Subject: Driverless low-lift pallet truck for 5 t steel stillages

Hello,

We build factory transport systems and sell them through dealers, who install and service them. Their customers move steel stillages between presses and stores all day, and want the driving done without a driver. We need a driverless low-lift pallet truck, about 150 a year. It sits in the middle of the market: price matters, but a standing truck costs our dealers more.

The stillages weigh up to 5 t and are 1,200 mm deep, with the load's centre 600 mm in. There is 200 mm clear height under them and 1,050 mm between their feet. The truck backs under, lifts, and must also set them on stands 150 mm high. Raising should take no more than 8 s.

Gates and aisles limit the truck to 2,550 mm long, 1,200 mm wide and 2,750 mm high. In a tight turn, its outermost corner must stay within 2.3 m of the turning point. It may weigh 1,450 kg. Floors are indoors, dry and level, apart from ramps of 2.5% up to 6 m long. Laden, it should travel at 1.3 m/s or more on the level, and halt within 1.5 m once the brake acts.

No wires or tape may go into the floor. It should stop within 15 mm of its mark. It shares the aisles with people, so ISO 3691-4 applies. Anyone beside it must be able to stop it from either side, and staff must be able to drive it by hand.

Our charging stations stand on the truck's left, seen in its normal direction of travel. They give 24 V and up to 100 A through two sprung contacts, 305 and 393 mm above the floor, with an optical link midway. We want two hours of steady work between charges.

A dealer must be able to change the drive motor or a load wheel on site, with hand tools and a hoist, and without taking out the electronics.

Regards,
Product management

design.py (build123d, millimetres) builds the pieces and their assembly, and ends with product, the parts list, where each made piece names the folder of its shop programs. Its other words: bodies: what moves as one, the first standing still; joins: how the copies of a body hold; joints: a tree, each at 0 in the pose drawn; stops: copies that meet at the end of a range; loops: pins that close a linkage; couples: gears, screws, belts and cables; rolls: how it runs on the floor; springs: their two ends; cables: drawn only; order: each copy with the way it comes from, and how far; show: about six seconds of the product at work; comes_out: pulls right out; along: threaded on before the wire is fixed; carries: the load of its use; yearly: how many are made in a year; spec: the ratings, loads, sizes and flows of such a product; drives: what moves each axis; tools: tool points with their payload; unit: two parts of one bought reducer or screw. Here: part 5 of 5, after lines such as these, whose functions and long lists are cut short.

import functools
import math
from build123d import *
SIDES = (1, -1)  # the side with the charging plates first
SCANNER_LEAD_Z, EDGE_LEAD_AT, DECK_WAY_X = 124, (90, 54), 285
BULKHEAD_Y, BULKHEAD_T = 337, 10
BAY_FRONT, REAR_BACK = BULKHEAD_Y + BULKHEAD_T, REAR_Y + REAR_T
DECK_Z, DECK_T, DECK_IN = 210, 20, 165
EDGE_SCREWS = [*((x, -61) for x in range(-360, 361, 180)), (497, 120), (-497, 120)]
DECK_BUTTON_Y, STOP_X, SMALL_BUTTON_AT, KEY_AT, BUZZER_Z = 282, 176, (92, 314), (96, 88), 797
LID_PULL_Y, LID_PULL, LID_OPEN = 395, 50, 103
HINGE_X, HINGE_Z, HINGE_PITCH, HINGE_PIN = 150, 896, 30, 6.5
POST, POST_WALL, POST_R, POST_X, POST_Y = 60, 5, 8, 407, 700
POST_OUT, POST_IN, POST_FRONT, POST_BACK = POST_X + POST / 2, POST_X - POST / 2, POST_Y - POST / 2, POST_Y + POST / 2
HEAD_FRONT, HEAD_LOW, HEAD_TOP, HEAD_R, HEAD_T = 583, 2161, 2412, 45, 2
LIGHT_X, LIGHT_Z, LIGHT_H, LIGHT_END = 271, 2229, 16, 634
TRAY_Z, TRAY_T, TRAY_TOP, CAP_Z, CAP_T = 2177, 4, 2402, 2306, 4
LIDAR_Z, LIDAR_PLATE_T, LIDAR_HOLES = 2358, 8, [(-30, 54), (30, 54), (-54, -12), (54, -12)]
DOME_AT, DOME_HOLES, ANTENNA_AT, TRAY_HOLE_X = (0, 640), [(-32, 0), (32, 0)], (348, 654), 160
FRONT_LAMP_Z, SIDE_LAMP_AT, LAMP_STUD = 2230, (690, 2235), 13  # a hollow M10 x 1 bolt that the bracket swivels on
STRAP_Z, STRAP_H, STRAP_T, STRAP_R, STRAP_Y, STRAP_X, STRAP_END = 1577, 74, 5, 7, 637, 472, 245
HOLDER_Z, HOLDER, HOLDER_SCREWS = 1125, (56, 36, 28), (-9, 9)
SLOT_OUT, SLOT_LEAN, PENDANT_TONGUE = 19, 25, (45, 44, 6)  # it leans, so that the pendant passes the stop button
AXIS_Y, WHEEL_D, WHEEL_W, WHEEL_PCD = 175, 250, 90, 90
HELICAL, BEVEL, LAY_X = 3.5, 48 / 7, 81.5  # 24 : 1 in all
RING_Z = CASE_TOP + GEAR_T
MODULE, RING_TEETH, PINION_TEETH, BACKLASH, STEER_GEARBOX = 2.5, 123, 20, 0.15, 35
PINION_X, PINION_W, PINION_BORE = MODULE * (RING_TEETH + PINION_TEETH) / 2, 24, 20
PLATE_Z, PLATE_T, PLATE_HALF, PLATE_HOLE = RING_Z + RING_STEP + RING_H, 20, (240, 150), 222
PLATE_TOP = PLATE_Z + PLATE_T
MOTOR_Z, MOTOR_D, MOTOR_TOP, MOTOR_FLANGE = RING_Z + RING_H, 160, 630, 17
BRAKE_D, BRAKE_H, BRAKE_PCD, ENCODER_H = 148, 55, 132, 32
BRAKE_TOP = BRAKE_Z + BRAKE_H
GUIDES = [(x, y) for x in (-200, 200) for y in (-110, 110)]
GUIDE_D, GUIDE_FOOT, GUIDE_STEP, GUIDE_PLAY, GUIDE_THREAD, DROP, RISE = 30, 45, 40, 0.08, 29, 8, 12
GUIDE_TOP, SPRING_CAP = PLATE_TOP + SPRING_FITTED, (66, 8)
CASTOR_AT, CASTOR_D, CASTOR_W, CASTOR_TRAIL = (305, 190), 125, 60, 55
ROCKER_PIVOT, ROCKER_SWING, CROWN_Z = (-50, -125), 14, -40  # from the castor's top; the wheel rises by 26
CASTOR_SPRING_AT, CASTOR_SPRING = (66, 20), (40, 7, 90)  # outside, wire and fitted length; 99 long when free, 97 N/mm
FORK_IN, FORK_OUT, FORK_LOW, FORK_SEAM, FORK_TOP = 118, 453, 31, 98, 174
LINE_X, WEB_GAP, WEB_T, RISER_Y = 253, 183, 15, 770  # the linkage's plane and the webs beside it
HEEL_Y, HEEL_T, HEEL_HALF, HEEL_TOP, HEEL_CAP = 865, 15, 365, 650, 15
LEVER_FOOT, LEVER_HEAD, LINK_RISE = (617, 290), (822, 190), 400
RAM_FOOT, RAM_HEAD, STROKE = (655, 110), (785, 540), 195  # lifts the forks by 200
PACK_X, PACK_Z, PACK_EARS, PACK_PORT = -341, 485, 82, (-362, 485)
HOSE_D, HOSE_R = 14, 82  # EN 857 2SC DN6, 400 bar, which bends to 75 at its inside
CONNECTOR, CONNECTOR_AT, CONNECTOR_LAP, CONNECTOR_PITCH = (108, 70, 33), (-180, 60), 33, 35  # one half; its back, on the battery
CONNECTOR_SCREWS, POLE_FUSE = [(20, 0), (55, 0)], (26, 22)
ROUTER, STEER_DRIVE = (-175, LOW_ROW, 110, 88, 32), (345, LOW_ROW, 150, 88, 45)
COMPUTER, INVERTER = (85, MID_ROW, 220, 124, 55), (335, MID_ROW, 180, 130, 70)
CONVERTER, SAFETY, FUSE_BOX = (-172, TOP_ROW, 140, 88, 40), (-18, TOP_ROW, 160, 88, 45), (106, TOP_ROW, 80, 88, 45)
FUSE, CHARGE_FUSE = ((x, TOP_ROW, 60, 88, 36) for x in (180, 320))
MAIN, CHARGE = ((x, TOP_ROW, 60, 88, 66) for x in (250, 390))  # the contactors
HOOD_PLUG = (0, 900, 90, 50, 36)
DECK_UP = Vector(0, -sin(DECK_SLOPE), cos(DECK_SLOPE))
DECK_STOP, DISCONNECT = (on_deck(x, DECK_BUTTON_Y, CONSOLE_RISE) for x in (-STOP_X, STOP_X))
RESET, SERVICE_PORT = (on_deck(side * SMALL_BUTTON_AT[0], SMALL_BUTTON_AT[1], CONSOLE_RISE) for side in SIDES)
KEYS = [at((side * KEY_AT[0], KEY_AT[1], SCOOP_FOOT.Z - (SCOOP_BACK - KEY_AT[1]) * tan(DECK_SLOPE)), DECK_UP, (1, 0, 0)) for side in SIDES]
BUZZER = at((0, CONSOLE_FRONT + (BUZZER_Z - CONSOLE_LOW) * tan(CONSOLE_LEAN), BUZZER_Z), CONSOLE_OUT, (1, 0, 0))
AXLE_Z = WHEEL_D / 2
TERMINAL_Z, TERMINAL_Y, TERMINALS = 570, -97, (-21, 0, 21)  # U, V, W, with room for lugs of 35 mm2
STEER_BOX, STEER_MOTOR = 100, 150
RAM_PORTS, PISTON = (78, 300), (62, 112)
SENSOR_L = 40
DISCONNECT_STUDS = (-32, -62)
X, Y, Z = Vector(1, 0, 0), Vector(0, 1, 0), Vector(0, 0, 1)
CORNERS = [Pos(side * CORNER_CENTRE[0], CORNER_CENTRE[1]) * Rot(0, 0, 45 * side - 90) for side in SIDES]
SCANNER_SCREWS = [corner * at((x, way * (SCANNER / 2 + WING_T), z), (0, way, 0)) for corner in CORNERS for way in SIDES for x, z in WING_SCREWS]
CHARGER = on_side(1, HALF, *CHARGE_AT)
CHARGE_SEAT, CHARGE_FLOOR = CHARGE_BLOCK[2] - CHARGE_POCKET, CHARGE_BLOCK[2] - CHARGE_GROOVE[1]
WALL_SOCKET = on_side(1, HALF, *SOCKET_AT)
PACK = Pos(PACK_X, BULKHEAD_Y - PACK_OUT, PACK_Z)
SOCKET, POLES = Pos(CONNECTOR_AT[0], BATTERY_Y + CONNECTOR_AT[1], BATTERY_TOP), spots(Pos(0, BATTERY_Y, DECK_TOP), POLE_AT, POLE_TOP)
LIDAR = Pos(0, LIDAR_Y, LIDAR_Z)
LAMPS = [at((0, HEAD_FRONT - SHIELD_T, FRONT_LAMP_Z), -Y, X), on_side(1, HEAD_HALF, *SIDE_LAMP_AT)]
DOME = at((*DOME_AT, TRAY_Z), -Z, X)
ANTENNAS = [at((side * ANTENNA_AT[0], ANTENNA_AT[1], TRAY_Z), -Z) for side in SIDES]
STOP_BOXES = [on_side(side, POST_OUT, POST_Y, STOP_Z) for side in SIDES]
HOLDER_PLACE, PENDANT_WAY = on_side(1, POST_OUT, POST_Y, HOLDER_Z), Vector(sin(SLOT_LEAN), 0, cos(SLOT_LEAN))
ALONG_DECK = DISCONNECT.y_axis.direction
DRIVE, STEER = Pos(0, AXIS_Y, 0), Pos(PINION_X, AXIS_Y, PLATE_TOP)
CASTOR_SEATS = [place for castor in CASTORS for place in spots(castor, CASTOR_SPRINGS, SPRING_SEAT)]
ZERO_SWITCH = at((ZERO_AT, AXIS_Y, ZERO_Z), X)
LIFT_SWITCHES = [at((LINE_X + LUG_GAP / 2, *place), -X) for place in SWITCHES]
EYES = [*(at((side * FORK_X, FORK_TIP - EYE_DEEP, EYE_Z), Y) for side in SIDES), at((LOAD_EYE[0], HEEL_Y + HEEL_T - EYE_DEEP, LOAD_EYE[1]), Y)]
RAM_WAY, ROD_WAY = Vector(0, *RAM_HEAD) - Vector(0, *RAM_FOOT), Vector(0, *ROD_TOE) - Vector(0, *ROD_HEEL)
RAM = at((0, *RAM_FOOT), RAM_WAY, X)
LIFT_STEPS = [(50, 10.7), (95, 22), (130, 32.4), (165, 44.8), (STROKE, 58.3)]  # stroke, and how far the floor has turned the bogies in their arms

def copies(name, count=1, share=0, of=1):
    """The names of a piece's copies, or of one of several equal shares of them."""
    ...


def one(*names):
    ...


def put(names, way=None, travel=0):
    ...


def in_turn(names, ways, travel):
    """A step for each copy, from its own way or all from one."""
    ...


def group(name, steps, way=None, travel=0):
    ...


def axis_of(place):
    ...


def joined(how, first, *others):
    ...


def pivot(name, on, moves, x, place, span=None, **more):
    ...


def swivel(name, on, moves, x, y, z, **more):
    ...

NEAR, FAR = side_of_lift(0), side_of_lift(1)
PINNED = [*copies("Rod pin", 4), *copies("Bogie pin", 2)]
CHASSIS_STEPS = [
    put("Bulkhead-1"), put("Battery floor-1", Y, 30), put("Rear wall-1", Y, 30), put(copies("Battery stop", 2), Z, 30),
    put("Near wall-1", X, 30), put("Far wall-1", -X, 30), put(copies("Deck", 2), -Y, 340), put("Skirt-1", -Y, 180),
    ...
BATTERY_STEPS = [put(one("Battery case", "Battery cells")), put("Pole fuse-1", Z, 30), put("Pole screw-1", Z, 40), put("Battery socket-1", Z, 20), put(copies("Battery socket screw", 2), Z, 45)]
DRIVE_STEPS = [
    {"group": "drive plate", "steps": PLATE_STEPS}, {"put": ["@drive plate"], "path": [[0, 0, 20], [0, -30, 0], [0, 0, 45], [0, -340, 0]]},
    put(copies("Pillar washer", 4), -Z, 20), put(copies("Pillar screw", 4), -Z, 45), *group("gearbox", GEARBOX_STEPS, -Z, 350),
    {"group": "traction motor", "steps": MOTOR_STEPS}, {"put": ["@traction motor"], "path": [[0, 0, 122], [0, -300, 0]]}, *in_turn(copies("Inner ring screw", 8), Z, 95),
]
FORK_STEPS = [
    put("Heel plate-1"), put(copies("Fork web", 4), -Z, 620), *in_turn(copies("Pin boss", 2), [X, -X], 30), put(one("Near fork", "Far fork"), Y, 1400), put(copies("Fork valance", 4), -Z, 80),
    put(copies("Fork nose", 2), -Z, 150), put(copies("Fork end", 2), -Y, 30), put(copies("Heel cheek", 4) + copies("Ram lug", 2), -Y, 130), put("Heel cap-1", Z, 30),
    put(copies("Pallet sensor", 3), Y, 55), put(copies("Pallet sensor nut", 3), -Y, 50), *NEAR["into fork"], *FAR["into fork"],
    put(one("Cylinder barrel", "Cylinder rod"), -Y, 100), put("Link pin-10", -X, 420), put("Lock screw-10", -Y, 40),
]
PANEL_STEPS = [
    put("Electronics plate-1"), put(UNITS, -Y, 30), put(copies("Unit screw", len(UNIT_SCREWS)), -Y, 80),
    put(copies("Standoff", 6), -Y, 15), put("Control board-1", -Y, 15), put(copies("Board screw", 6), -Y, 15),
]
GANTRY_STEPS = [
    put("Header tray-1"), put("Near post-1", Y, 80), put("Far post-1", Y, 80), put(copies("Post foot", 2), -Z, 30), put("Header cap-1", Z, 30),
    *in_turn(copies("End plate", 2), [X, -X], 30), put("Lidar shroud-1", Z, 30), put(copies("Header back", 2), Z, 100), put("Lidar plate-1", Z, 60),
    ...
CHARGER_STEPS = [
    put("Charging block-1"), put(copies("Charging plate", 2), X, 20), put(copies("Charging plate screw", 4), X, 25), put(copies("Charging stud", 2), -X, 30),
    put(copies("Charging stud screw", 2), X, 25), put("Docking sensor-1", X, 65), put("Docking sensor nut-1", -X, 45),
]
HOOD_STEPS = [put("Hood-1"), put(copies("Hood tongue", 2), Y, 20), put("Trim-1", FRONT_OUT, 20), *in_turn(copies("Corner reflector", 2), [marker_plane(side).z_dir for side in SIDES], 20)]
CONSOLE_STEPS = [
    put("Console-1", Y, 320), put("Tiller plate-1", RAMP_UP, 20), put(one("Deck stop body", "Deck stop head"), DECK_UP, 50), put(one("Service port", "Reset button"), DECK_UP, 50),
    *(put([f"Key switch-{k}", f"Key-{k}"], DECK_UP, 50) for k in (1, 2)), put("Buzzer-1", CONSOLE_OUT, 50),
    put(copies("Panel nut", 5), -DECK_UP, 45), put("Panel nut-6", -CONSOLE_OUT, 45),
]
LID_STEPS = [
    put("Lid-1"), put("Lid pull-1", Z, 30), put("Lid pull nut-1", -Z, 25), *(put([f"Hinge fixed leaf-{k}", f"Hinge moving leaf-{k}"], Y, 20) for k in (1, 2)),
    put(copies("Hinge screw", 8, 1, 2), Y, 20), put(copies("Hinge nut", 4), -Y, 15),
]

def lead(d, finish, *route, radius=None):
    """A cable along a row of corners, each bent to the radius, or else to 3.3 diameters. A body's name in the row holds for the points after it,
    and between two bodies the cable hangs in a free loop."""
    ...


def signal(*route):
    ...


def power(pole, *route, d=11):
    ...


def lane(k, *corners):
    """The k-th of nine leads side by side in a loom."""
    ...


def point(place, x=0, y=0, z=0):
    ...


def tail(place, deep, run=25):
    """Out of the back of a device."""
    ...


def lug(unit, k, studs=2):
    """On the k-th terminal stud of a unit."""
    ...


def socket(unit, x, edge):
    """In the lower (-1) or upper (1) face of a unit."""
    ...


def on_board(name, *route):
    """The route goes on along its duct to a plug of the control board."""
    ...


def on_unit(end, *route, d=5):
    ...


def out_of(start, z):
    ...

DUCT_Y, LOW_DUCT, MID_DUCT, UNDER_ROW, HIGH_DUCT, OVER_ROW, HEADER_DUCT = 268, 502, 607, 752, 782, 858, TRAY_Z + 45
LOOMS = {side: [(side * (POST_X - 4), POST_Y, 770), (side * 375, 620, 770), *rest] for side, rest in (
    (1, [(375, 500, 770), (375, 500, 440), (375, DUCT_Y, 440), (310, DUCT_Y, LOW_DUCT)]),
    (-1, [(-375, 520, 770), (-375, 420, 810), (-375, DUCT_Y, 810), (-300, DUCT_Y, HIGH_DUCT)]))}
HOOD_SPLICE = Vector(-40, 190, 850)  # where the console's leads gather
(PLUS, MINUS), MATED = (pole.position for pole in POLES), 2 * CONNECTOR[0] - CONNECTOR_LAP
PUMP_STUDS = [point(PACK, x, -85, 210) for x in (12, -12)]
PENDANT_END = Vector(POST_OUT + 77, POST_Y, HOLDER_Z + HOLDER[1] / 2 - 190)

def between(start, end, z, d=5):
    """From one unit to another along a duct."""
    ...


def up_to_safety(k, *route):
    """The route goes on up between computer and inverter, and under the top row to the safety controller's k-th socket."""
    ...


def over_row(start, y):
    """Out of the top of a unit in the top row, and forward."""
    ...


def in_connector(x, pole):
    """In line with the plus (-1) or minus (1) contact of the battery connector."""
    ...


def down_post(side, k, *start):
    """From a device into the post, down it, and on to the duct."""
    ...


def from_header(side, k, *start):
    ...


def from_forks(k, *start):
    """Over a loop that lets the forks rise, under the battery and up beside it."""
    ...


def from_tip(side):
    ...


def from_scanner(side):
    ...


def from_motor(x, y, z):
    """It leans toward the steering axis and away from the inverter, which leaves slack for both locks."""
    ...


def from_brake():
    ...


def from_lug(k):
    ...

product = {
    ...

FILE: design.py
    # Fillet welds have a throat of 6 on the frames, 8 under the cranks' feet, 9 on the lowest 100 of the heel cheeks, 5 round the cheeks' tails,
    #   4 round the rod eyes' tails and between the link ribs, where the levers' feet turn, and 3 on gantry and sheet.
    #   The welds in the cranks' bevels are flush; those in the hubs' bevels are capped with a fillet of 3. Their beads are left off
    # Screws of the drive unit, castors, pivots, bogies and post feet are of class 10.9, and go in with medium thread locker.
    "joins": [
        *joined("weld", "Bulkhead-1", one("Near wall", "Far wall", "Battery floor", "Disconnect bracket"), copies("Deck", 2), copies("Cover tab", 4)),
        *joined("weld", "Rear wall-1", one("Near wall", "Far wall", "Battery floor", "Shelf"), copies("Link rib", 4), copies("Ram rib", 2)),
        *joined("weld", "Battery floor-1", one("Near wall", "Far wall"), copies("Battery stop", 2)),
        *joined("weld", "Shelf-1", one("Near wall", "Far wall"), copies("Link rib", 4), copies("Ram rib", 2), copies("Heel screen", 2)),
        *joined("weld", "Skirt-1", one("Near wall", "Far wall", "Bumper carrier"), copies("Deck", 2), copies("Scanner guard", 2)),
        *joined("weld", "Bumper carrier-1", one("Near wall", "Far wall"), copies("Scanner wing", 4)),
        *(join for k, wall in enumerate(one("Near wall", "Far wall")) for join in joined("weld", wall, f"Deck-{k + 1}", f"Scanner guard-{k + 1}", f"Heel screen-{k + 1}")),
        *(join for k in (0, 1) for join in joined("weld", f"Scanner guard-{k + 1}", f"Guard cap-{k + 1}", copies("Scanner wing", 4, k, 2))),
        *(join for k, post in enumerate(one("Near post", "Far post")) for join in joined("weld", post, f"Post foot-{k + 1}", f"End plate-{k + 1}", one("Header tray", "Header cap"))),
        *joined("weld", "Header cap-1", one("Header tray", "Lidar shroud"), copies("Header back", 2), copies("End plate", 2)),
        *joined("weld", "Lidar shroud-1", "Lidar plate-1", copies("Header back", 2)),
        *joined("weld", "Heel plate-1", one("Near fork", "Far fork", "Heel cap"), copies("Fork web", 4), copies("Heel cheek", 4), copies("Ram lug", 2)),
        *joined("weld", "Heel cap-1", copies("Fork web", 4), copies("Heel cheek", 4), copies("Ram lug", 2)),
        *(join for k, fork in enumerate(one("Near fork", "Far fork"))
          for join in joined("weld", fork, copies("Fork web", 4, k, 2), copies("Fork valance", 4, k, 2), copies("Heel cheek", 4, k, 2), f"Fork nose-{k + 1}", f"Fork end-{k + 1}")),
        *joined("weld", "Fork web-2", "Pin boss-1"),
        *joined("weld", "Fork web-3", "Pin boss-2"),
        *(join for k, post in enumerate(one("Near post", "Far post")) for join in joined("snap", post, copies("Post grommet", 6, k, 2), f"Post plug-{k + 1}")),
        *joined("snap", "Lidar plate-1", "Lidar grommet-1"),
        *joined("snap", "Bulkhead-1", copies("Bulkhead grommet", 3), copies("Pole grommet", 2)),
        *joined("snap", "Rear wall-1", copies("Wall grommet", 3)),
        *joined("snap", "Battery floor-1", "Wall grommet-4"),
        *joined("snap", "Shelf-1", copies("Shelf grommet", 2)),
        *joined("snap", "Skirt-1", copies("Skirt grommet", 2)),
        *joined("glue", "Hood-1", one("Console", "Trim"), copies("Hood tongue", 2), copies("Corner reflector", 2)),
        *([f"Spot lamp lens-{k}", f"Spot lamp-{k}", "glue"] for k in (1, 2)),
        *joined("glue", "Beacon base-1", "Beacon dome-1"),
        *joined("glue", "Console-1", "Tiller plate-1"),
        *joined("glue", "Header cover-1", copies("Light strip", 2)),
        *joined("weld", "Drive plate-1", copies("Guide sleeve", 4), copies("Steering stop", 2)),
        *joined("press", "Slewing outer ring-1", copies("Ring dowel", 2)),
        *([bush, sleeve, "press"] for bush, sleeve in zip(copies("Guide bush", 8), copies("Guide sleeve", 4) * 2)),
        *joined("press", "Battery socket-1", "Battery plug-1"),  # its sprung contacts hold it, and a hand pulls it out
        *joined("glue", "Traction rotor-1", "Encoder magnet-1"),
        *([f"Spring pin-{k}", pin, "press"] for k, pin in enumerate(PINNED, 1)),
        *NEAR["joins"],
        *FAR["joins"],
    ],

    "joints": [
        {"name": "suspension", "type": "slide", "on": "chassis", "moves": "drive plate", "at": [0, AXIS_Y, PLATE_Z], "axis": [0, 0, 1], "range": [-DROP, RISE]},  # it follows the floor, the load and the tyre's wear
        swivel("steering", "drive plate", "drive unit", 0, AXIS_Y, RING_Z, range=[-90, 90]),  # the controller's; the end stops stand 2 degrees further out
        swivel("steering pinion", "drive plate", "steering pinion", PINION_X, AXIS_Y, PLATE_Z),
        swivel("steering rotor", "drive plate", "steering rotor", PINION_X, AXIS_Y, PLATE_TOP + STEER_BOX),
        pivot("traction", "drive unit", "drive wheel", 0, (AXIS_Y, AXLE_Z)),
        swivel("layshaft", "drive unit", "layshaft", LAY_X, AXIS_Y, 250),
        swivel("traction rotor", "drive unit", "traction rotor", 0, AXIS_Y, MOTOR_Z),
        *(joint for k, side in enumerate(SIDES, 1) for joint in (
            swivel(f"castor swivel {k}", "chassis", f"castor fork {k}", side * CASTOR_AT[0], CASTOR_AT[1], DECK_Z - 30),
            pivot(f"castor rocker {k}", f"castor fork {k}", f"castor rocker {k}", side * CASTOR_AT[0], (CASTOR_AT[1] + ROCKER_PIVOT[0], DECK_Z + ROCKER_PIVOT[1]), [0, ROCKER_SWING]),
            pivot(f"castor wheel {k}", f"castor rocker {k}", f"castor wheel {k}", side * CASTOR_AT[0], (CASTOR_AT[1] + CASTOR_TRAIL, CASTOR_D / 2)))),
        pivot("cylinder", "chassis", "barrel", 0, RAM_FOOT),
        {"name": "lift", "type": "slide", "on": "barrel", "moves": "ram", "at": [0, *RAM_HEAD], "axis": list(RAM_WAY.normalized()), "range": [0, STROKE]},
        NEAR["joints"][0],
        pivot("heel", "near lever", "fork frame", LINE_X, LEVER_HEAD),
        *NEAR["joints"][1:],
        *FAR["joints"],
        {"name": "pendant", "type": "slide", "on": "chassis", "moves": "pendant", "at": [POST_OUT + SLOT_OUT, POST_Y, HOLDER_Z + HOLDER[1] / 2], "axis": list(PENDANT_WAY), "range": [0, 220], "comes_out": True},
        pivot("lid", "chassis", "lid", 0, (REAR_BACK + HINGE_PIN, HINGE_Z), [-LID_OPEN, 0], holds_by=one("Hinge fixed leaf", "Hinge moving leaf")),
    ],
    "loops": [
        {"between": ["ram", "fork frame"], "at": [0, *RAM_HEAD], "axis": [1, 0, 0]},
        {"between": ["far lever", "fork frame"], "at": [-LINE_X, *LEVER_HEAD], "axis": [1, 0, 0]},
        *NEAR["loops"],
        *FAR["loops"],
    ],
    "stops": [
        {"joint": "suspension", "at": -DROP, "between": one("Guide bush", "Guide pillar")},
        {"joint": "suspension", "at": RISE, "between": ["Guide bush-5", "Spring cap-1"]},
        *({"joint": f"castor rocker {k}", "at": end, "between": [f"Castor rocker-{k}", f"Castor fork-{k}"]} for k in (1, 2) for end in (0, ROCKER_SWING)),
        *({"joint": "lift", "at": end, "between": one("Cylinder rod", "Cylinder barrel")} for end in (0, STROKE)),
        {"joint": "pendant", "at": 0, "between": one("Pendant", "Pendant holder")},
        {"joint": "lid", "at": 0, "between": one("Lid", "Bulkhead")},
        {"joint": "lid", "at": -LID_OPEN, "between": one("Lid", "Post strip")},
    ],
    "couples": [
        {"follows": "steering pinion", "drive": "steering", "ratio": -RING_TEETH / PINION_TEETH, "between": one("Pinion", "Ring gear")},
        {"follows": "steering rotor", "drive": "steering pinion", "ratio": STEER_GEARBOX, "between": one("Steering rotor", "Steering output"), "unit": True},
        {"follows": "layshaft", "drive": "traction", "ratio": BEVEL, "between": one("Gearbox layshaft", "Gearbox output"), "unit": True},
        {"follows": "traction rotor", "drive": "layshaft", "ratio": -HELICAL, "between": one("Gearbox input", "Gearbox layshaft"), "unit": True},
    ],
    "springs": [
        *({"copy": f"Drive spring-{k}", "from": ["drive plate", [x, AXIS_Y + y, PLATE_TOP]], "to": ["chassis", [x, AXIS_Y + y, GUIDE_TOP]]} for k, (x, y) in enumerate(GUIDES, 1)),
        *({"copy": f"Castor spring-{k + 1}", "from": [f"castor rocker {k // 2 + 1}", list(point(seat))], "to": [f"castor fork {k // 2 + 1}", list(point(seat, z=CASTOR_SPRING[2]))]}
          for k, seat in enumerate(CASTOR_SEATS)),
    ],
    "rolls": {
        "along": [0, -1, 0],
        "wheels": [["traction", "Drive tyre-1"], *([f"castor wheel {k}", f"Castor wheel-{k}"] for k in (1, 2)), *([f"roller {k}", f"Load roller-{k}"] for k in (1, 2, 3, 4))],
        "driven_by": "traction",
    },
    # With 5 t it weighs 61 kN. The brake gives 32 x 24 / 0.125 = 6.1 kN, 10 % of that, at a grip of 0.46: it stops from 1.5 m/s in 1.0 m.
    "drives": [
        {"joint": "traction", "by": one("Traction stator", "Traction rotor"), "rated": 200, "peak": 520, "speed": 688, "brake": True},  # 1.5 m/s; 5 t ask 110 N m on the level, 340 for a start or a 3 % ramp
        {"joint": "steering", "by": one("Steering motor", "Steering rotor"), "rated": 230, "peak": 460, "speed": 84},
        {"joint": "lift", "by": one("Cylinder barrel", "Cylinder rod"), "rated": 69000, "peak": 73000, "speed": 30, "brake": True},  # 180 and 190 bar; the check valve holds it
    ],
    "tools": [{"on": "Near fork-1", "at": [0, HEEL_Y + HEEL_T + 600, FORK_TOP], "payload_kg": 5000}],
    "carries": [{"on": one("Near fork", "Far fork"), "newtons": 49000}],
    # Rails. Battery: 24 V, 250 Ah, through its 300 A pole fuse, the connector, the disconnect and the 250 A fuse; 35 mm2 leads, 250 A peak.
    #   Switched, behind the main contactor: traction inverter (350 A a phase) to the traction motor, pump contactor (130 A) to the pump motor,
    #   and by a 50 A fuse the steering drive (10 mm2) to the steering motor. Charging, 100 A: by a 125 A fuse and the charging contactor.
    #   Key, by a 10 A fuse and the near key: it starts the converter, and feeds both drives' logic and pre-charge; the main contactor closes once they are charged.
    #   Control, 24 V 10 A from the converter (20 A fuse, 6 mm2): computer, router, safety controller and control board; sensors and screens take it in their own leads.
    # The safety controller reads, on two channels: three stop buttons, safety edge, scanners, fork tips, the pendant's enabling grip, the far key (automatic or
    #   by hand), and the traction and steering encoders; also the reset button and both contactors' mirror contacts. It picks the scanners' fields by speed
    #   and turn, and allows 0.3 m/s forks first or by hand. Its force-guided relays, two in series and read back, switch
    #   - at any trip: the torque of both drives, the brake's coil (1.7 A), and the board's rail for pump contactor and lowering valve;
    #   - at a stop button or a fault: also the board's rail for the main and the charging contactor.
    # The encoders' second outputs and the thermistor: inverter and steering drive. CAN: computer, drives, board and the pendant's keys.
    # Control board: outputs for four coils, spot lamps, light strips, beacon and buzzer; inputs for lift, zero, docking and load sensors.
    #   Each coil's lead and the stop lead fit one plug only, and both CAN plugs have a suppressor.
    #   Lidar, screens and service port: the computer. Antennas: the router. All leads of the console pass the hood connector.
    # The pump runs on for 0.3 s after the upper lift switch, which ends the stroke. Both poles are insulated from the frame.
    # Leads end in plugs or bolted lugs, are tied to the plates every 150 mm and sealed in the bulkhead's grommets with putty; most of this is left off
    "cables": [
        power("+", point(POLES[0], -POLE_FUSE[0] / 2, 0, 13), (-230, PLUS.Y, PLUS.Z + 13), in_connector(-50, -1), in_connector(0, -1)),
        power("-", *out_of(MINUS, in_connector(0, 1).Z + 2), in_connector(MINUS.X - CONNECTOR_AT[0], 1), in_connector(0, 1)),
        power("+", in_connector(MATED, -1), in_connector(122 - CONNECTOR_AT[0], -1), (122, 400, 895), (122, 315, 895), point(DISCONNECT, -50, 0, DISCONNECT_STUDS[0])),
        power("+", point(DISCONNECT, -50, 0, DISCONNECT_STUDS[1]), (126, 234, 876), (170, 232, 808), lug(FUSE, 0)),
        power("+", lug(FUSE, 1), (215, 262, lug(FUSE, 1).Z), lug(MAIN, 0)),
        power("+", *out_of(lug(MAIN, 1), 775), (350, 240, 750), lug(INVERTER, 3, 5)),
        power("-", in_connector(MATED, 1), in_connector(MATED + 45, 1), (48, 445, 910), (-122, 445, 895), (-122, 246, 895), (320, 238, 895), (395, 238, 780), lug(INVERTER, 4, 5)),
        power("+", lug(MAIN, 1), (265, 218, 862), (PUMP_STUDS[0].X, 218, 862), *reversed(out_of(PUMP_STUDS[0], 770))),
        power("-", lug(INVERTER, 4, 5), (380, 204, 760), (380, 204, 876), (PUMP_STUDS[1].X, 204, 876), *reversed(out_of(PUMP_STUDS[1], 760))),
        power("+", *out_of(lug(MAIN, 0), 865), *reversed(out_of(lug(CHARGE_FUSE, 0), 865))),
        power("+", lug(CHARGE_FUSE, 1), (355, 262, lug(CHARGE, 0).Z), lug(CHARGE, 0)),
        power("+", *from_lug(0), (404, 345, 352), (404, 222, 352), (416, 222, 440), (416, 222, 740), lug(CHARGE, 1)),
        power("-", *from_lug(1), (404, 345, 328), (404, 240, 328), (386, 240, 420), (395, 240, 630), lug(INVERTER, 4, 5)),
        *(power("~", *from_motor(x, TERMINAL_Y, TERMINAL_Z + 40), *reversed(out_of(lug(INVERTER, k, 5), 725))) for k, x in enumerate(TERMINALS)),
        # fuse box and its branches
        power("+", lug(FUSE, 1), (195, 264, 765), (121, 264, 765), lug(FUSE_BOX, 1)),
        power("+", lug(MAIN, 1), (250, 205, 800), (91, 205, 800), lug(FUSE_BOX, 0)),
        power("+", *out_of(socket(FUSE_BOX, 30, -1), UNDER_ROW), (236, 311, UNDER_ROW), (236, 311, MID_DUCT), *reversed(out_of(socket(STEER_DRIVE, -55, 1), MID_DUCT)), d=6),
        power("-", *out_of(lug(INVERTER, 4, 5), 630), *reversed(out_of(socket(STEER_DRIVE, 40, 1), 602)), d=6),
        power("+", *out_of(socket(FUSE_BOX, -30, -1), UNDER_ROW - 10), (-60, 311, UNDER_ROW - 10), *reversed(out_of(socket(CONVERTER, 55, -1), UNDER_ROW + 3)), d=5),
        power("-", lug(INVERTER, 4, 5), (395, 250, 745), (-132, 280, UNDER_ROW), *reversed(out_of(socket(CONVERTER, 40, -1), UNDER_ROW + 3)), d=5),
        between(socket(FUSE_BOX, -25, 1), socket(HOOD_PLUG, 35, -1), OVER_ROW + 6),
        between(socket(FUSE_BOX, 15, -1), socket(INVERTER, -60, 1), UNDER_ROW + 6),
        # converter, data and stop channels between the units
        between(socket(CONVERTER, 50, 1), socket(SAFETY, -70, 1), OVER_ROW),
        on_unit(socket(COMPUTER, -100, 1), *over_row(socket(CONVERTER, 40, 1), 262), (-132, 262, 800), (-15, 262, 800), (-15, 275, UNDER_ROW)),
        on_unit(socket(ROUTER, -40, 1), *out_of(socket(CONVERTER, -55, 1), OVER_ROW), (-262, 300, OVER_ROW), (-262, 303, MID_DUCT + 6)),
        on_board("supply", *over_row(socket(CONVERTER, 25, 1), 255), (-147, 255, HIGH_DUCT)),
        on_unit(socket(ROUTER, 40, 1), *out_of(socket(COMPUTER, -100, -1), 614)),
        on_board("CAN", *out_of(socket(COMPUTER, -85, -1), 600), (-30, 275, 600)),
        on_board("stop", *out_of(socket(SAFETY, -38, -1), 690), (-45, 275, 602)),
        signal(socket(SAFETY, 20, -1), socket(COMPUTER, SAFETY[0] + 20 - COMPUTER[0], 1)),
        between(socket(COMPUTER, 90, 1), socket(INVERTER, -70, 1), UNDER_ROW),
        up_to_safety(6, *out_of(socket(INVERTER, -75, -1), 595), (250, 300, 560)),
        signal(socket(INVERTER, -30, -1), socket(STEER_DRIVE, INVERTER[0] - 30 - STEER_DRIVE[0], 1)),
        *(between(socket(unit, 15, 1), socket(SAFETY, x, 1), OVER_ROW - 4) for unit, x in ((MAIN, 70), (CHARGE, 62))),
        # drive unit: brake, traction encoder and thermistor, steering motor and encoder, zero switch
        on_unit(socket(SAFETY, -54, -1), *from_brake(), (-72, 262, UNDER_ROW + 6)),
        on_unit(socket(SAFETY, 2, -1), "drive unit", *out_of(Vector(-5, AXIS_Y - 15, BRAKE_TOP + ENCODER_H), 725), "chassis", (-16, 262, UNDER_ROW + 6)),
        signal("drive unit", *out_of(Vector(5, AXIS_Y, BRAKE_TOP + ENCODER_H), 730), "chassis", (150, 244, 764), (180, 250, 757), (212, 280, 685), (247, 280, 685)),
        *(lead(d, "orange rubber", "drive plate", point(STEER, 44, y, 194), point(STEER, 60, y, 194), "chassis", (x, 240, 560), (x, 284, 560)) for d, y, x in ((8, -7, 345), (5, 7, 315))),
        up_to_safety(5, "drive plate", point(STEER, 44, 0, 203), point(STEER, 60, 0, 203), "chassis", (262, 250, 530), (235, 290, 520)),
        on_board("zero", "drive plate", *tail(ZERO_SWITCH, SENSOR_L + 8, 12), "chassis", (-245, 225, 470), (-245, 262, 508)),
        # sensors on the chassis
        up_to_safety(0, *from_scanner(1), (DECK_WAY_X, 255, 300), (DECK_WAY_X, 255, LOW_DUCT)),
        on_unit(socket(SAFETY, -30, -1), *from_scanner(-1), (-255, 60, 400), (-255, 275, 400), (-255, 275, LOW_DUCT - 6), (-48, 275, LOW_DUCT - 6)),
        up_to_safety(1, (EDGE_LEAD_AT[0], -50, EDGE_LEAD_AT[1] + 2), (EDGE_LEAD_AT[0], 26, EDGE_LEAD_AT[1]), (150, 22, 120), (150, 18, 200), (150, 15, 262), (270, 20, 270), (270, 248, 310), (270, 248, 494)),
        on_board("dock", *tail(CHARGER * Pos(0, 0, CHARGE_FLOOR), SENSOR_L + 8, 56), (354, 400, 420), (362, 370, 428), (362, 280, 428), (300, 282, 495)),
        on_board("pendant", *tail(WALL_SOCKET, 18, 35), (395, 520, 500), (391, 400, 436), (391, 256, 436), (320, 261, 518)),
        up_to_safety(2, *tail(WALL_SOCKET * Pos(5, 0, 0), 18, 29), (401, 527, 500), (392, 400, 443), (392, 250, 443), (320, 254, 512)),
        *(on_board(name, *tail(place, SENSOR_L + 8, 45), *lane(7 + k, *LOOMS[1][1:])) for k, (name, place) in enumerate(zip(("lift down", "lift up"), LIFT_SWITCHES))),
        on_unit(socket(SAFETY, -62, 1), *from_forks(0, *from_tip(1), (-112, 852, 242)), (-250, 275, OVER_ROW + 6)),
        on_unit(socket(SAFETY, -54, 1), *from_forks(2, *from_tip(-1)), (-240, 275, OVER_ROW)),
        on_board("load", *from_forks(1, *tail(EYES[2], SENSOR_L + 8, 22), (-119, 830, 240)), (-256, 275, 740), (-256, 275, 600)),
        # coils
        on_board("main", *over_row(socket(MAIN, -15, 1), 243), (200, 243, 838), (0, 268, 838), (-60, 268, HIGH_DUCT + 6)),
        on_board("charge", *over_row(socket(CHARGE, -15, 1), 228), (200, 228, 848), (0, 261, 848), (-60, 261, HIGH_DUCT + 12)),
        on_board("pump", point(PACK, 26, -85, 160), (-250, 177, 645), (-250, 230, 775)),
        on_board("valve", point(PACK, -30, -115, 0), (-371, 120, PACK_Z), (-262, 120, 600), (-262, 240, 768)),
        # console: its leads gather in one loom, whose loop lets the hood come forward before it is unplugged
        *(signal(*tail(place, 44, 17), (point(place).X, 270, 872), HOOD_SPLICE) for place in (SERVICE_PORT, RESET)),
        signal(*tail(DECK_STOP, 44, 20), (-STOP_X, 235, 874), HOOD_SPLICE),
        *(signal(*tail(key, 44, 20), (point(key).X * 1.4, 140, 775), (point(key).X * 1.2, 190, 835), HOOD_SPLICE) for key in KEYS),
        signal(*tail(BUZZER, 44, 20), (-20, 150, 800), HOOD_SPLICE),
        lead(10, "black rubber", HOOD_SPLICE, (-215, 165, 850), (-215, 165, 690), (-140, 150, 690), (-140, 150, 800), (0, 180, 830), (0, 250, HOOD_PLUG[1]), (0, BULKHEAD_Y - HOOD_PLUG[4], HOOD_PLUG[1])),
        signal(socket(HOOD_PLUG, 0, -1), socket(SAFETY, -SAFETY[0], 1)),
        on_unit(socket(COMPUTER, -65, 1), *out_of(socket(HOOD_PLUG, 20, -1), OVER_ROW + 10), (20, 274, OVER_ROW + 10), (20, 274, UNDER_ROW)),
        on_board("buzzer", *out_of(socket(HOOD_PLUG, -25, -1), OVER_ROW + 10), (-25, 274, OVER_ROW + 10), (-25, 274, HIGH_DUCT - 6)),
        # gantry
        on_unit(socket(COMPUTER, 70, -1), *from_header(1, 0, point(LIDAR, 0, 62, 24), point(LIDAR, 0, 86, 24), point(LIDAR, 0, 86, -26), point(LIDAR, 0, 58, -36), point(LIDAR, 0, 56, TRAY_Z + 85 - LIDAR_Z)), (180, 262, LOW_DUCT + 30), (172, 280, MID_DUCT)),
        on_board("spots", *from_header(1, 1, *tail(LAMPS[0], LAMP_STUD, 40), (200, 650, HEADER_DUCT - 3))),
        signal(point(LAMPS[1], z=-LAMP_STUD), (340, POST_Y + 6, HEADER_DUCT - 6), (60, 640, HEADER_DUCT), (20, 615, HEADER_DUCT), point(LAMPS[0], z=-LAMP_STUD)),
        *(on_board(name, *from_header(side, 2, (side * (LIGHT_X + 10), HEAD_FRONT + 7, LIGHT_Z), (side * (LIGHT_X + 10), 640, HEADER_DUCT + 3))) for side, name in zip(SIDES, ("near strip", "far strip"))),
        on_board("beacon", *from_header(-1, 0, point(DOME), (*DOME_AT, HEADER_DUCT - 3))),
        on_unit(socket(ROUTER, -20, -1), *from_header(1, 3, *tail(ANTENNAS[0], 12, 73), (280, 660, TRAY_Z + 85))),
        on_unit(socket(ROUTER, -30, 1), *from_header(-1, 3, *tail(ANTENNAS[1], 12, 73), (-280, 660, TRAY_Z + 85)), (-256, 285, 740), (-256, 295, MID_DUCT)),
        on_unit(socket(COMPUTER, 85, -1), *down_post(1, 4, (300, STRAP_Y, STRAP_Z - 55), (300, POST_Y, STRAP_Z - 55)), (188, 255, LOW_DUCT + 30), (180, 275, MID_DUCT - 8)),
        on_unit(socket(COMPUTER, -70, 1), *down_post(-1, 4, (-256, 622, STRAP_Z - 97), (-256, 622, 1446), (-345, 640, 1446), (-345, POST_Y, STRAP_Z - 55)), (-20, DUCT_Y, HIGH_DUCT), (15, 275, UNDER_ROW)),
        on_unit(socket(COMPUTER, -55, 1), *down_post(-1, 1, (-243, 628, STRAP_Z - 97), (-268, 632, 1466), (-305, 640, 1470), (-338, 660, STRAP_Z - 60), (-345, POST_Y - 5, STRAP_Z - 60)), (-5, DUCT_Y - 6, HIGH_DUCT), (30, 275, UNDER_ROW)),
        up_to_safety(3, *down_post(1, 5, point(STOP_BOXES[0]))),
        on_unit(socket(SAFETY, -46, 1), *down_post(-1, 5, point(STOP_BOXES[1])), (-260, 275, OVER_ROW + 12)),
        # the pendant's coiled lead, at its outside diameter
        lead(13, "black rubber", "pendant", PENDANT_END, PENDANT_END + Vector(0, -6, -70), "chassis", (520, 685, 700), (520, 685, 420), (520, 595, 420), (520, 595, 760), (532, 560, 825), point(WALL_SOCKET, z=58)),
        # pressure hose to the cylinder, and the return from its rod side
        lead(HOSE_D, "black rubber", "barrel", point(RAM, -56, 0, RAM_PORTS[0]), point(RAM, -58, 0, RAM_PORTS[0]), "chassis", (-143, 572, 157), (-143, 452, 141), (-385, 452, 141), (-385, 452, PACK_Z), (PACK_PORT[0] - 15, BULKHEAD_Y + 24, PACK_Z), radius=HOSE_R),
        lead(9, "black rubber", "barrel", point(RAM, -56, 0, RAM_PORTS[1]), point(RAM, -62, 0, RAM_PORTS[1]), "chassis", (-112, 625, 300), (-112, 625, 140), (-112, 438, 140), (-363, 438, 140), (-363, 438, PACK_Z), (PACK_PORT[0] + 15, BULKHEAD_Y + 24, PACK_Z)),
    ],
    "order": [
        *CHASSIS_STEPS,
        *in_turn(copies("Lift switch", 2), -X, 50), put(copies("Lift switch nut", 2), X, 35),
        *(put([*(f"Castor {part}-{k}" for part in ("plate", "fork", "rocker", "wheel")), *copies("Castor spring", 4, k - 1, 2)], -Z, 200) for k in (1, 2)), put(copies("Castor screw", 8), Z, 40),
        *group("forks", FORK_STEPS, Y, 250), *NEAR["onto chassis"], *FAR["onto chassis"], put("Link pin-9", -X, 520), put("Lock screw-9", Y, 40),
        put("Heel guard-1", Y, 110), put(copies("Heel guard screw", 3), Z, 20),
        put(one("Pump and valves", "Pump motor", "Oil tank"), -Y, 350), put(copies("Power pack screw", 2), -Y, 30),
        *group("electronics", PANEL_STEPS, -Y, 350), put(copies("Electronics plate screw", 6), -Y, 20), put("Hood connector-1", -Y, 20), put(copies("Hood connector screw", 2), -Y, 20),
        put("Disconnect-1", -ALONG_DECK, 60), put("Bracket nut-1", DECK_UP, 45),
        *DRIVE_STEPS,
        *group("charging contacts", CHARGER_STEPS, X, 40), put(copies("Charging block washer", 2), X, 25), put(copies("Charging block screw", 2), X, 35),
        put(copies("Charging lug", 2), -X, 20), put(copies("Charging lug washer", 2), -X, 20), put(copies("Charging lug screw", 2), -X, 25),
        put(one("Pendant socket", "Pendant plug"), X, 25), put(copies("Socket screw", 4), X, 20),
        *group("gantry", GANTRY_STEPS, Z, 60), *in_turn(copies("Foot screw", 8), Z, 60), put("Pendant-1", PENDANT_WAY, 70),
        put("Safety edge-1", -Z, 40), put(copies("Edge screw", len(EDGE_SCREWS)), -Z, 35),
        *(put([*(f"Scanner {part}-{k}" for part in ("body", "head", "display")), *copies("Scanner window", 4, k - 1, 2)], corner.x_axis.direction, 80) for k, corner in enumerate(CORNERS, 1)),
        *(put(copies("Scanner screw", 8, k, 4), axis_of(SCANNER_SCREWS[2 * k]), 15) for k in range(4)),
        *group("battery", BATTERY_STEPS, Z, 720), put(copies("Battery hook", 2), Z, 80), put(copies("Hook screw", 4), Y, 15), {"put": one("Battery plug"), "path": [[40, 0, 0], [0, 0, 120]]},
        *group("lid", LID_STEPS, Z, 90), put(copies("Hinge screw", 8, 0, 2), Y, 20),
        {"group": "hood", "steps": HOOD_STEPS + CONSOLE_STEPS}, {"put": ["@hood"], "path": [[0, 0, 60], [0, -340, 0]]},
        put(copies("Cover washer", 4), DECK_UP, 15), put(copies("Cover screw", 4), DECK_UP, 15), put("Disconnect nut-1", DECK_UP, 35), put("Disconnect knob-1", DECK_UP, 25),
    ],
    "show": [
        {"move": {"traction": -230}, "seconds": 1.5},
        *({"move": {"lift": stroke, "near bogie": tilt, "far bogie": tilt}, "seconds": 0.35, "steady": True} for stroke, tilt in LIFT_STEPS),
        {"move": {"traction": 0}, "light": True, "seconds": 1.5},
        {"move": {"steering": 80}, "seconds": 0.9},
        {"move": {"steering": 0}, "seconds": 0.9},
    ],
    "spec": {"grams": 1300000, "volts": 24, "watts": 3000},
}
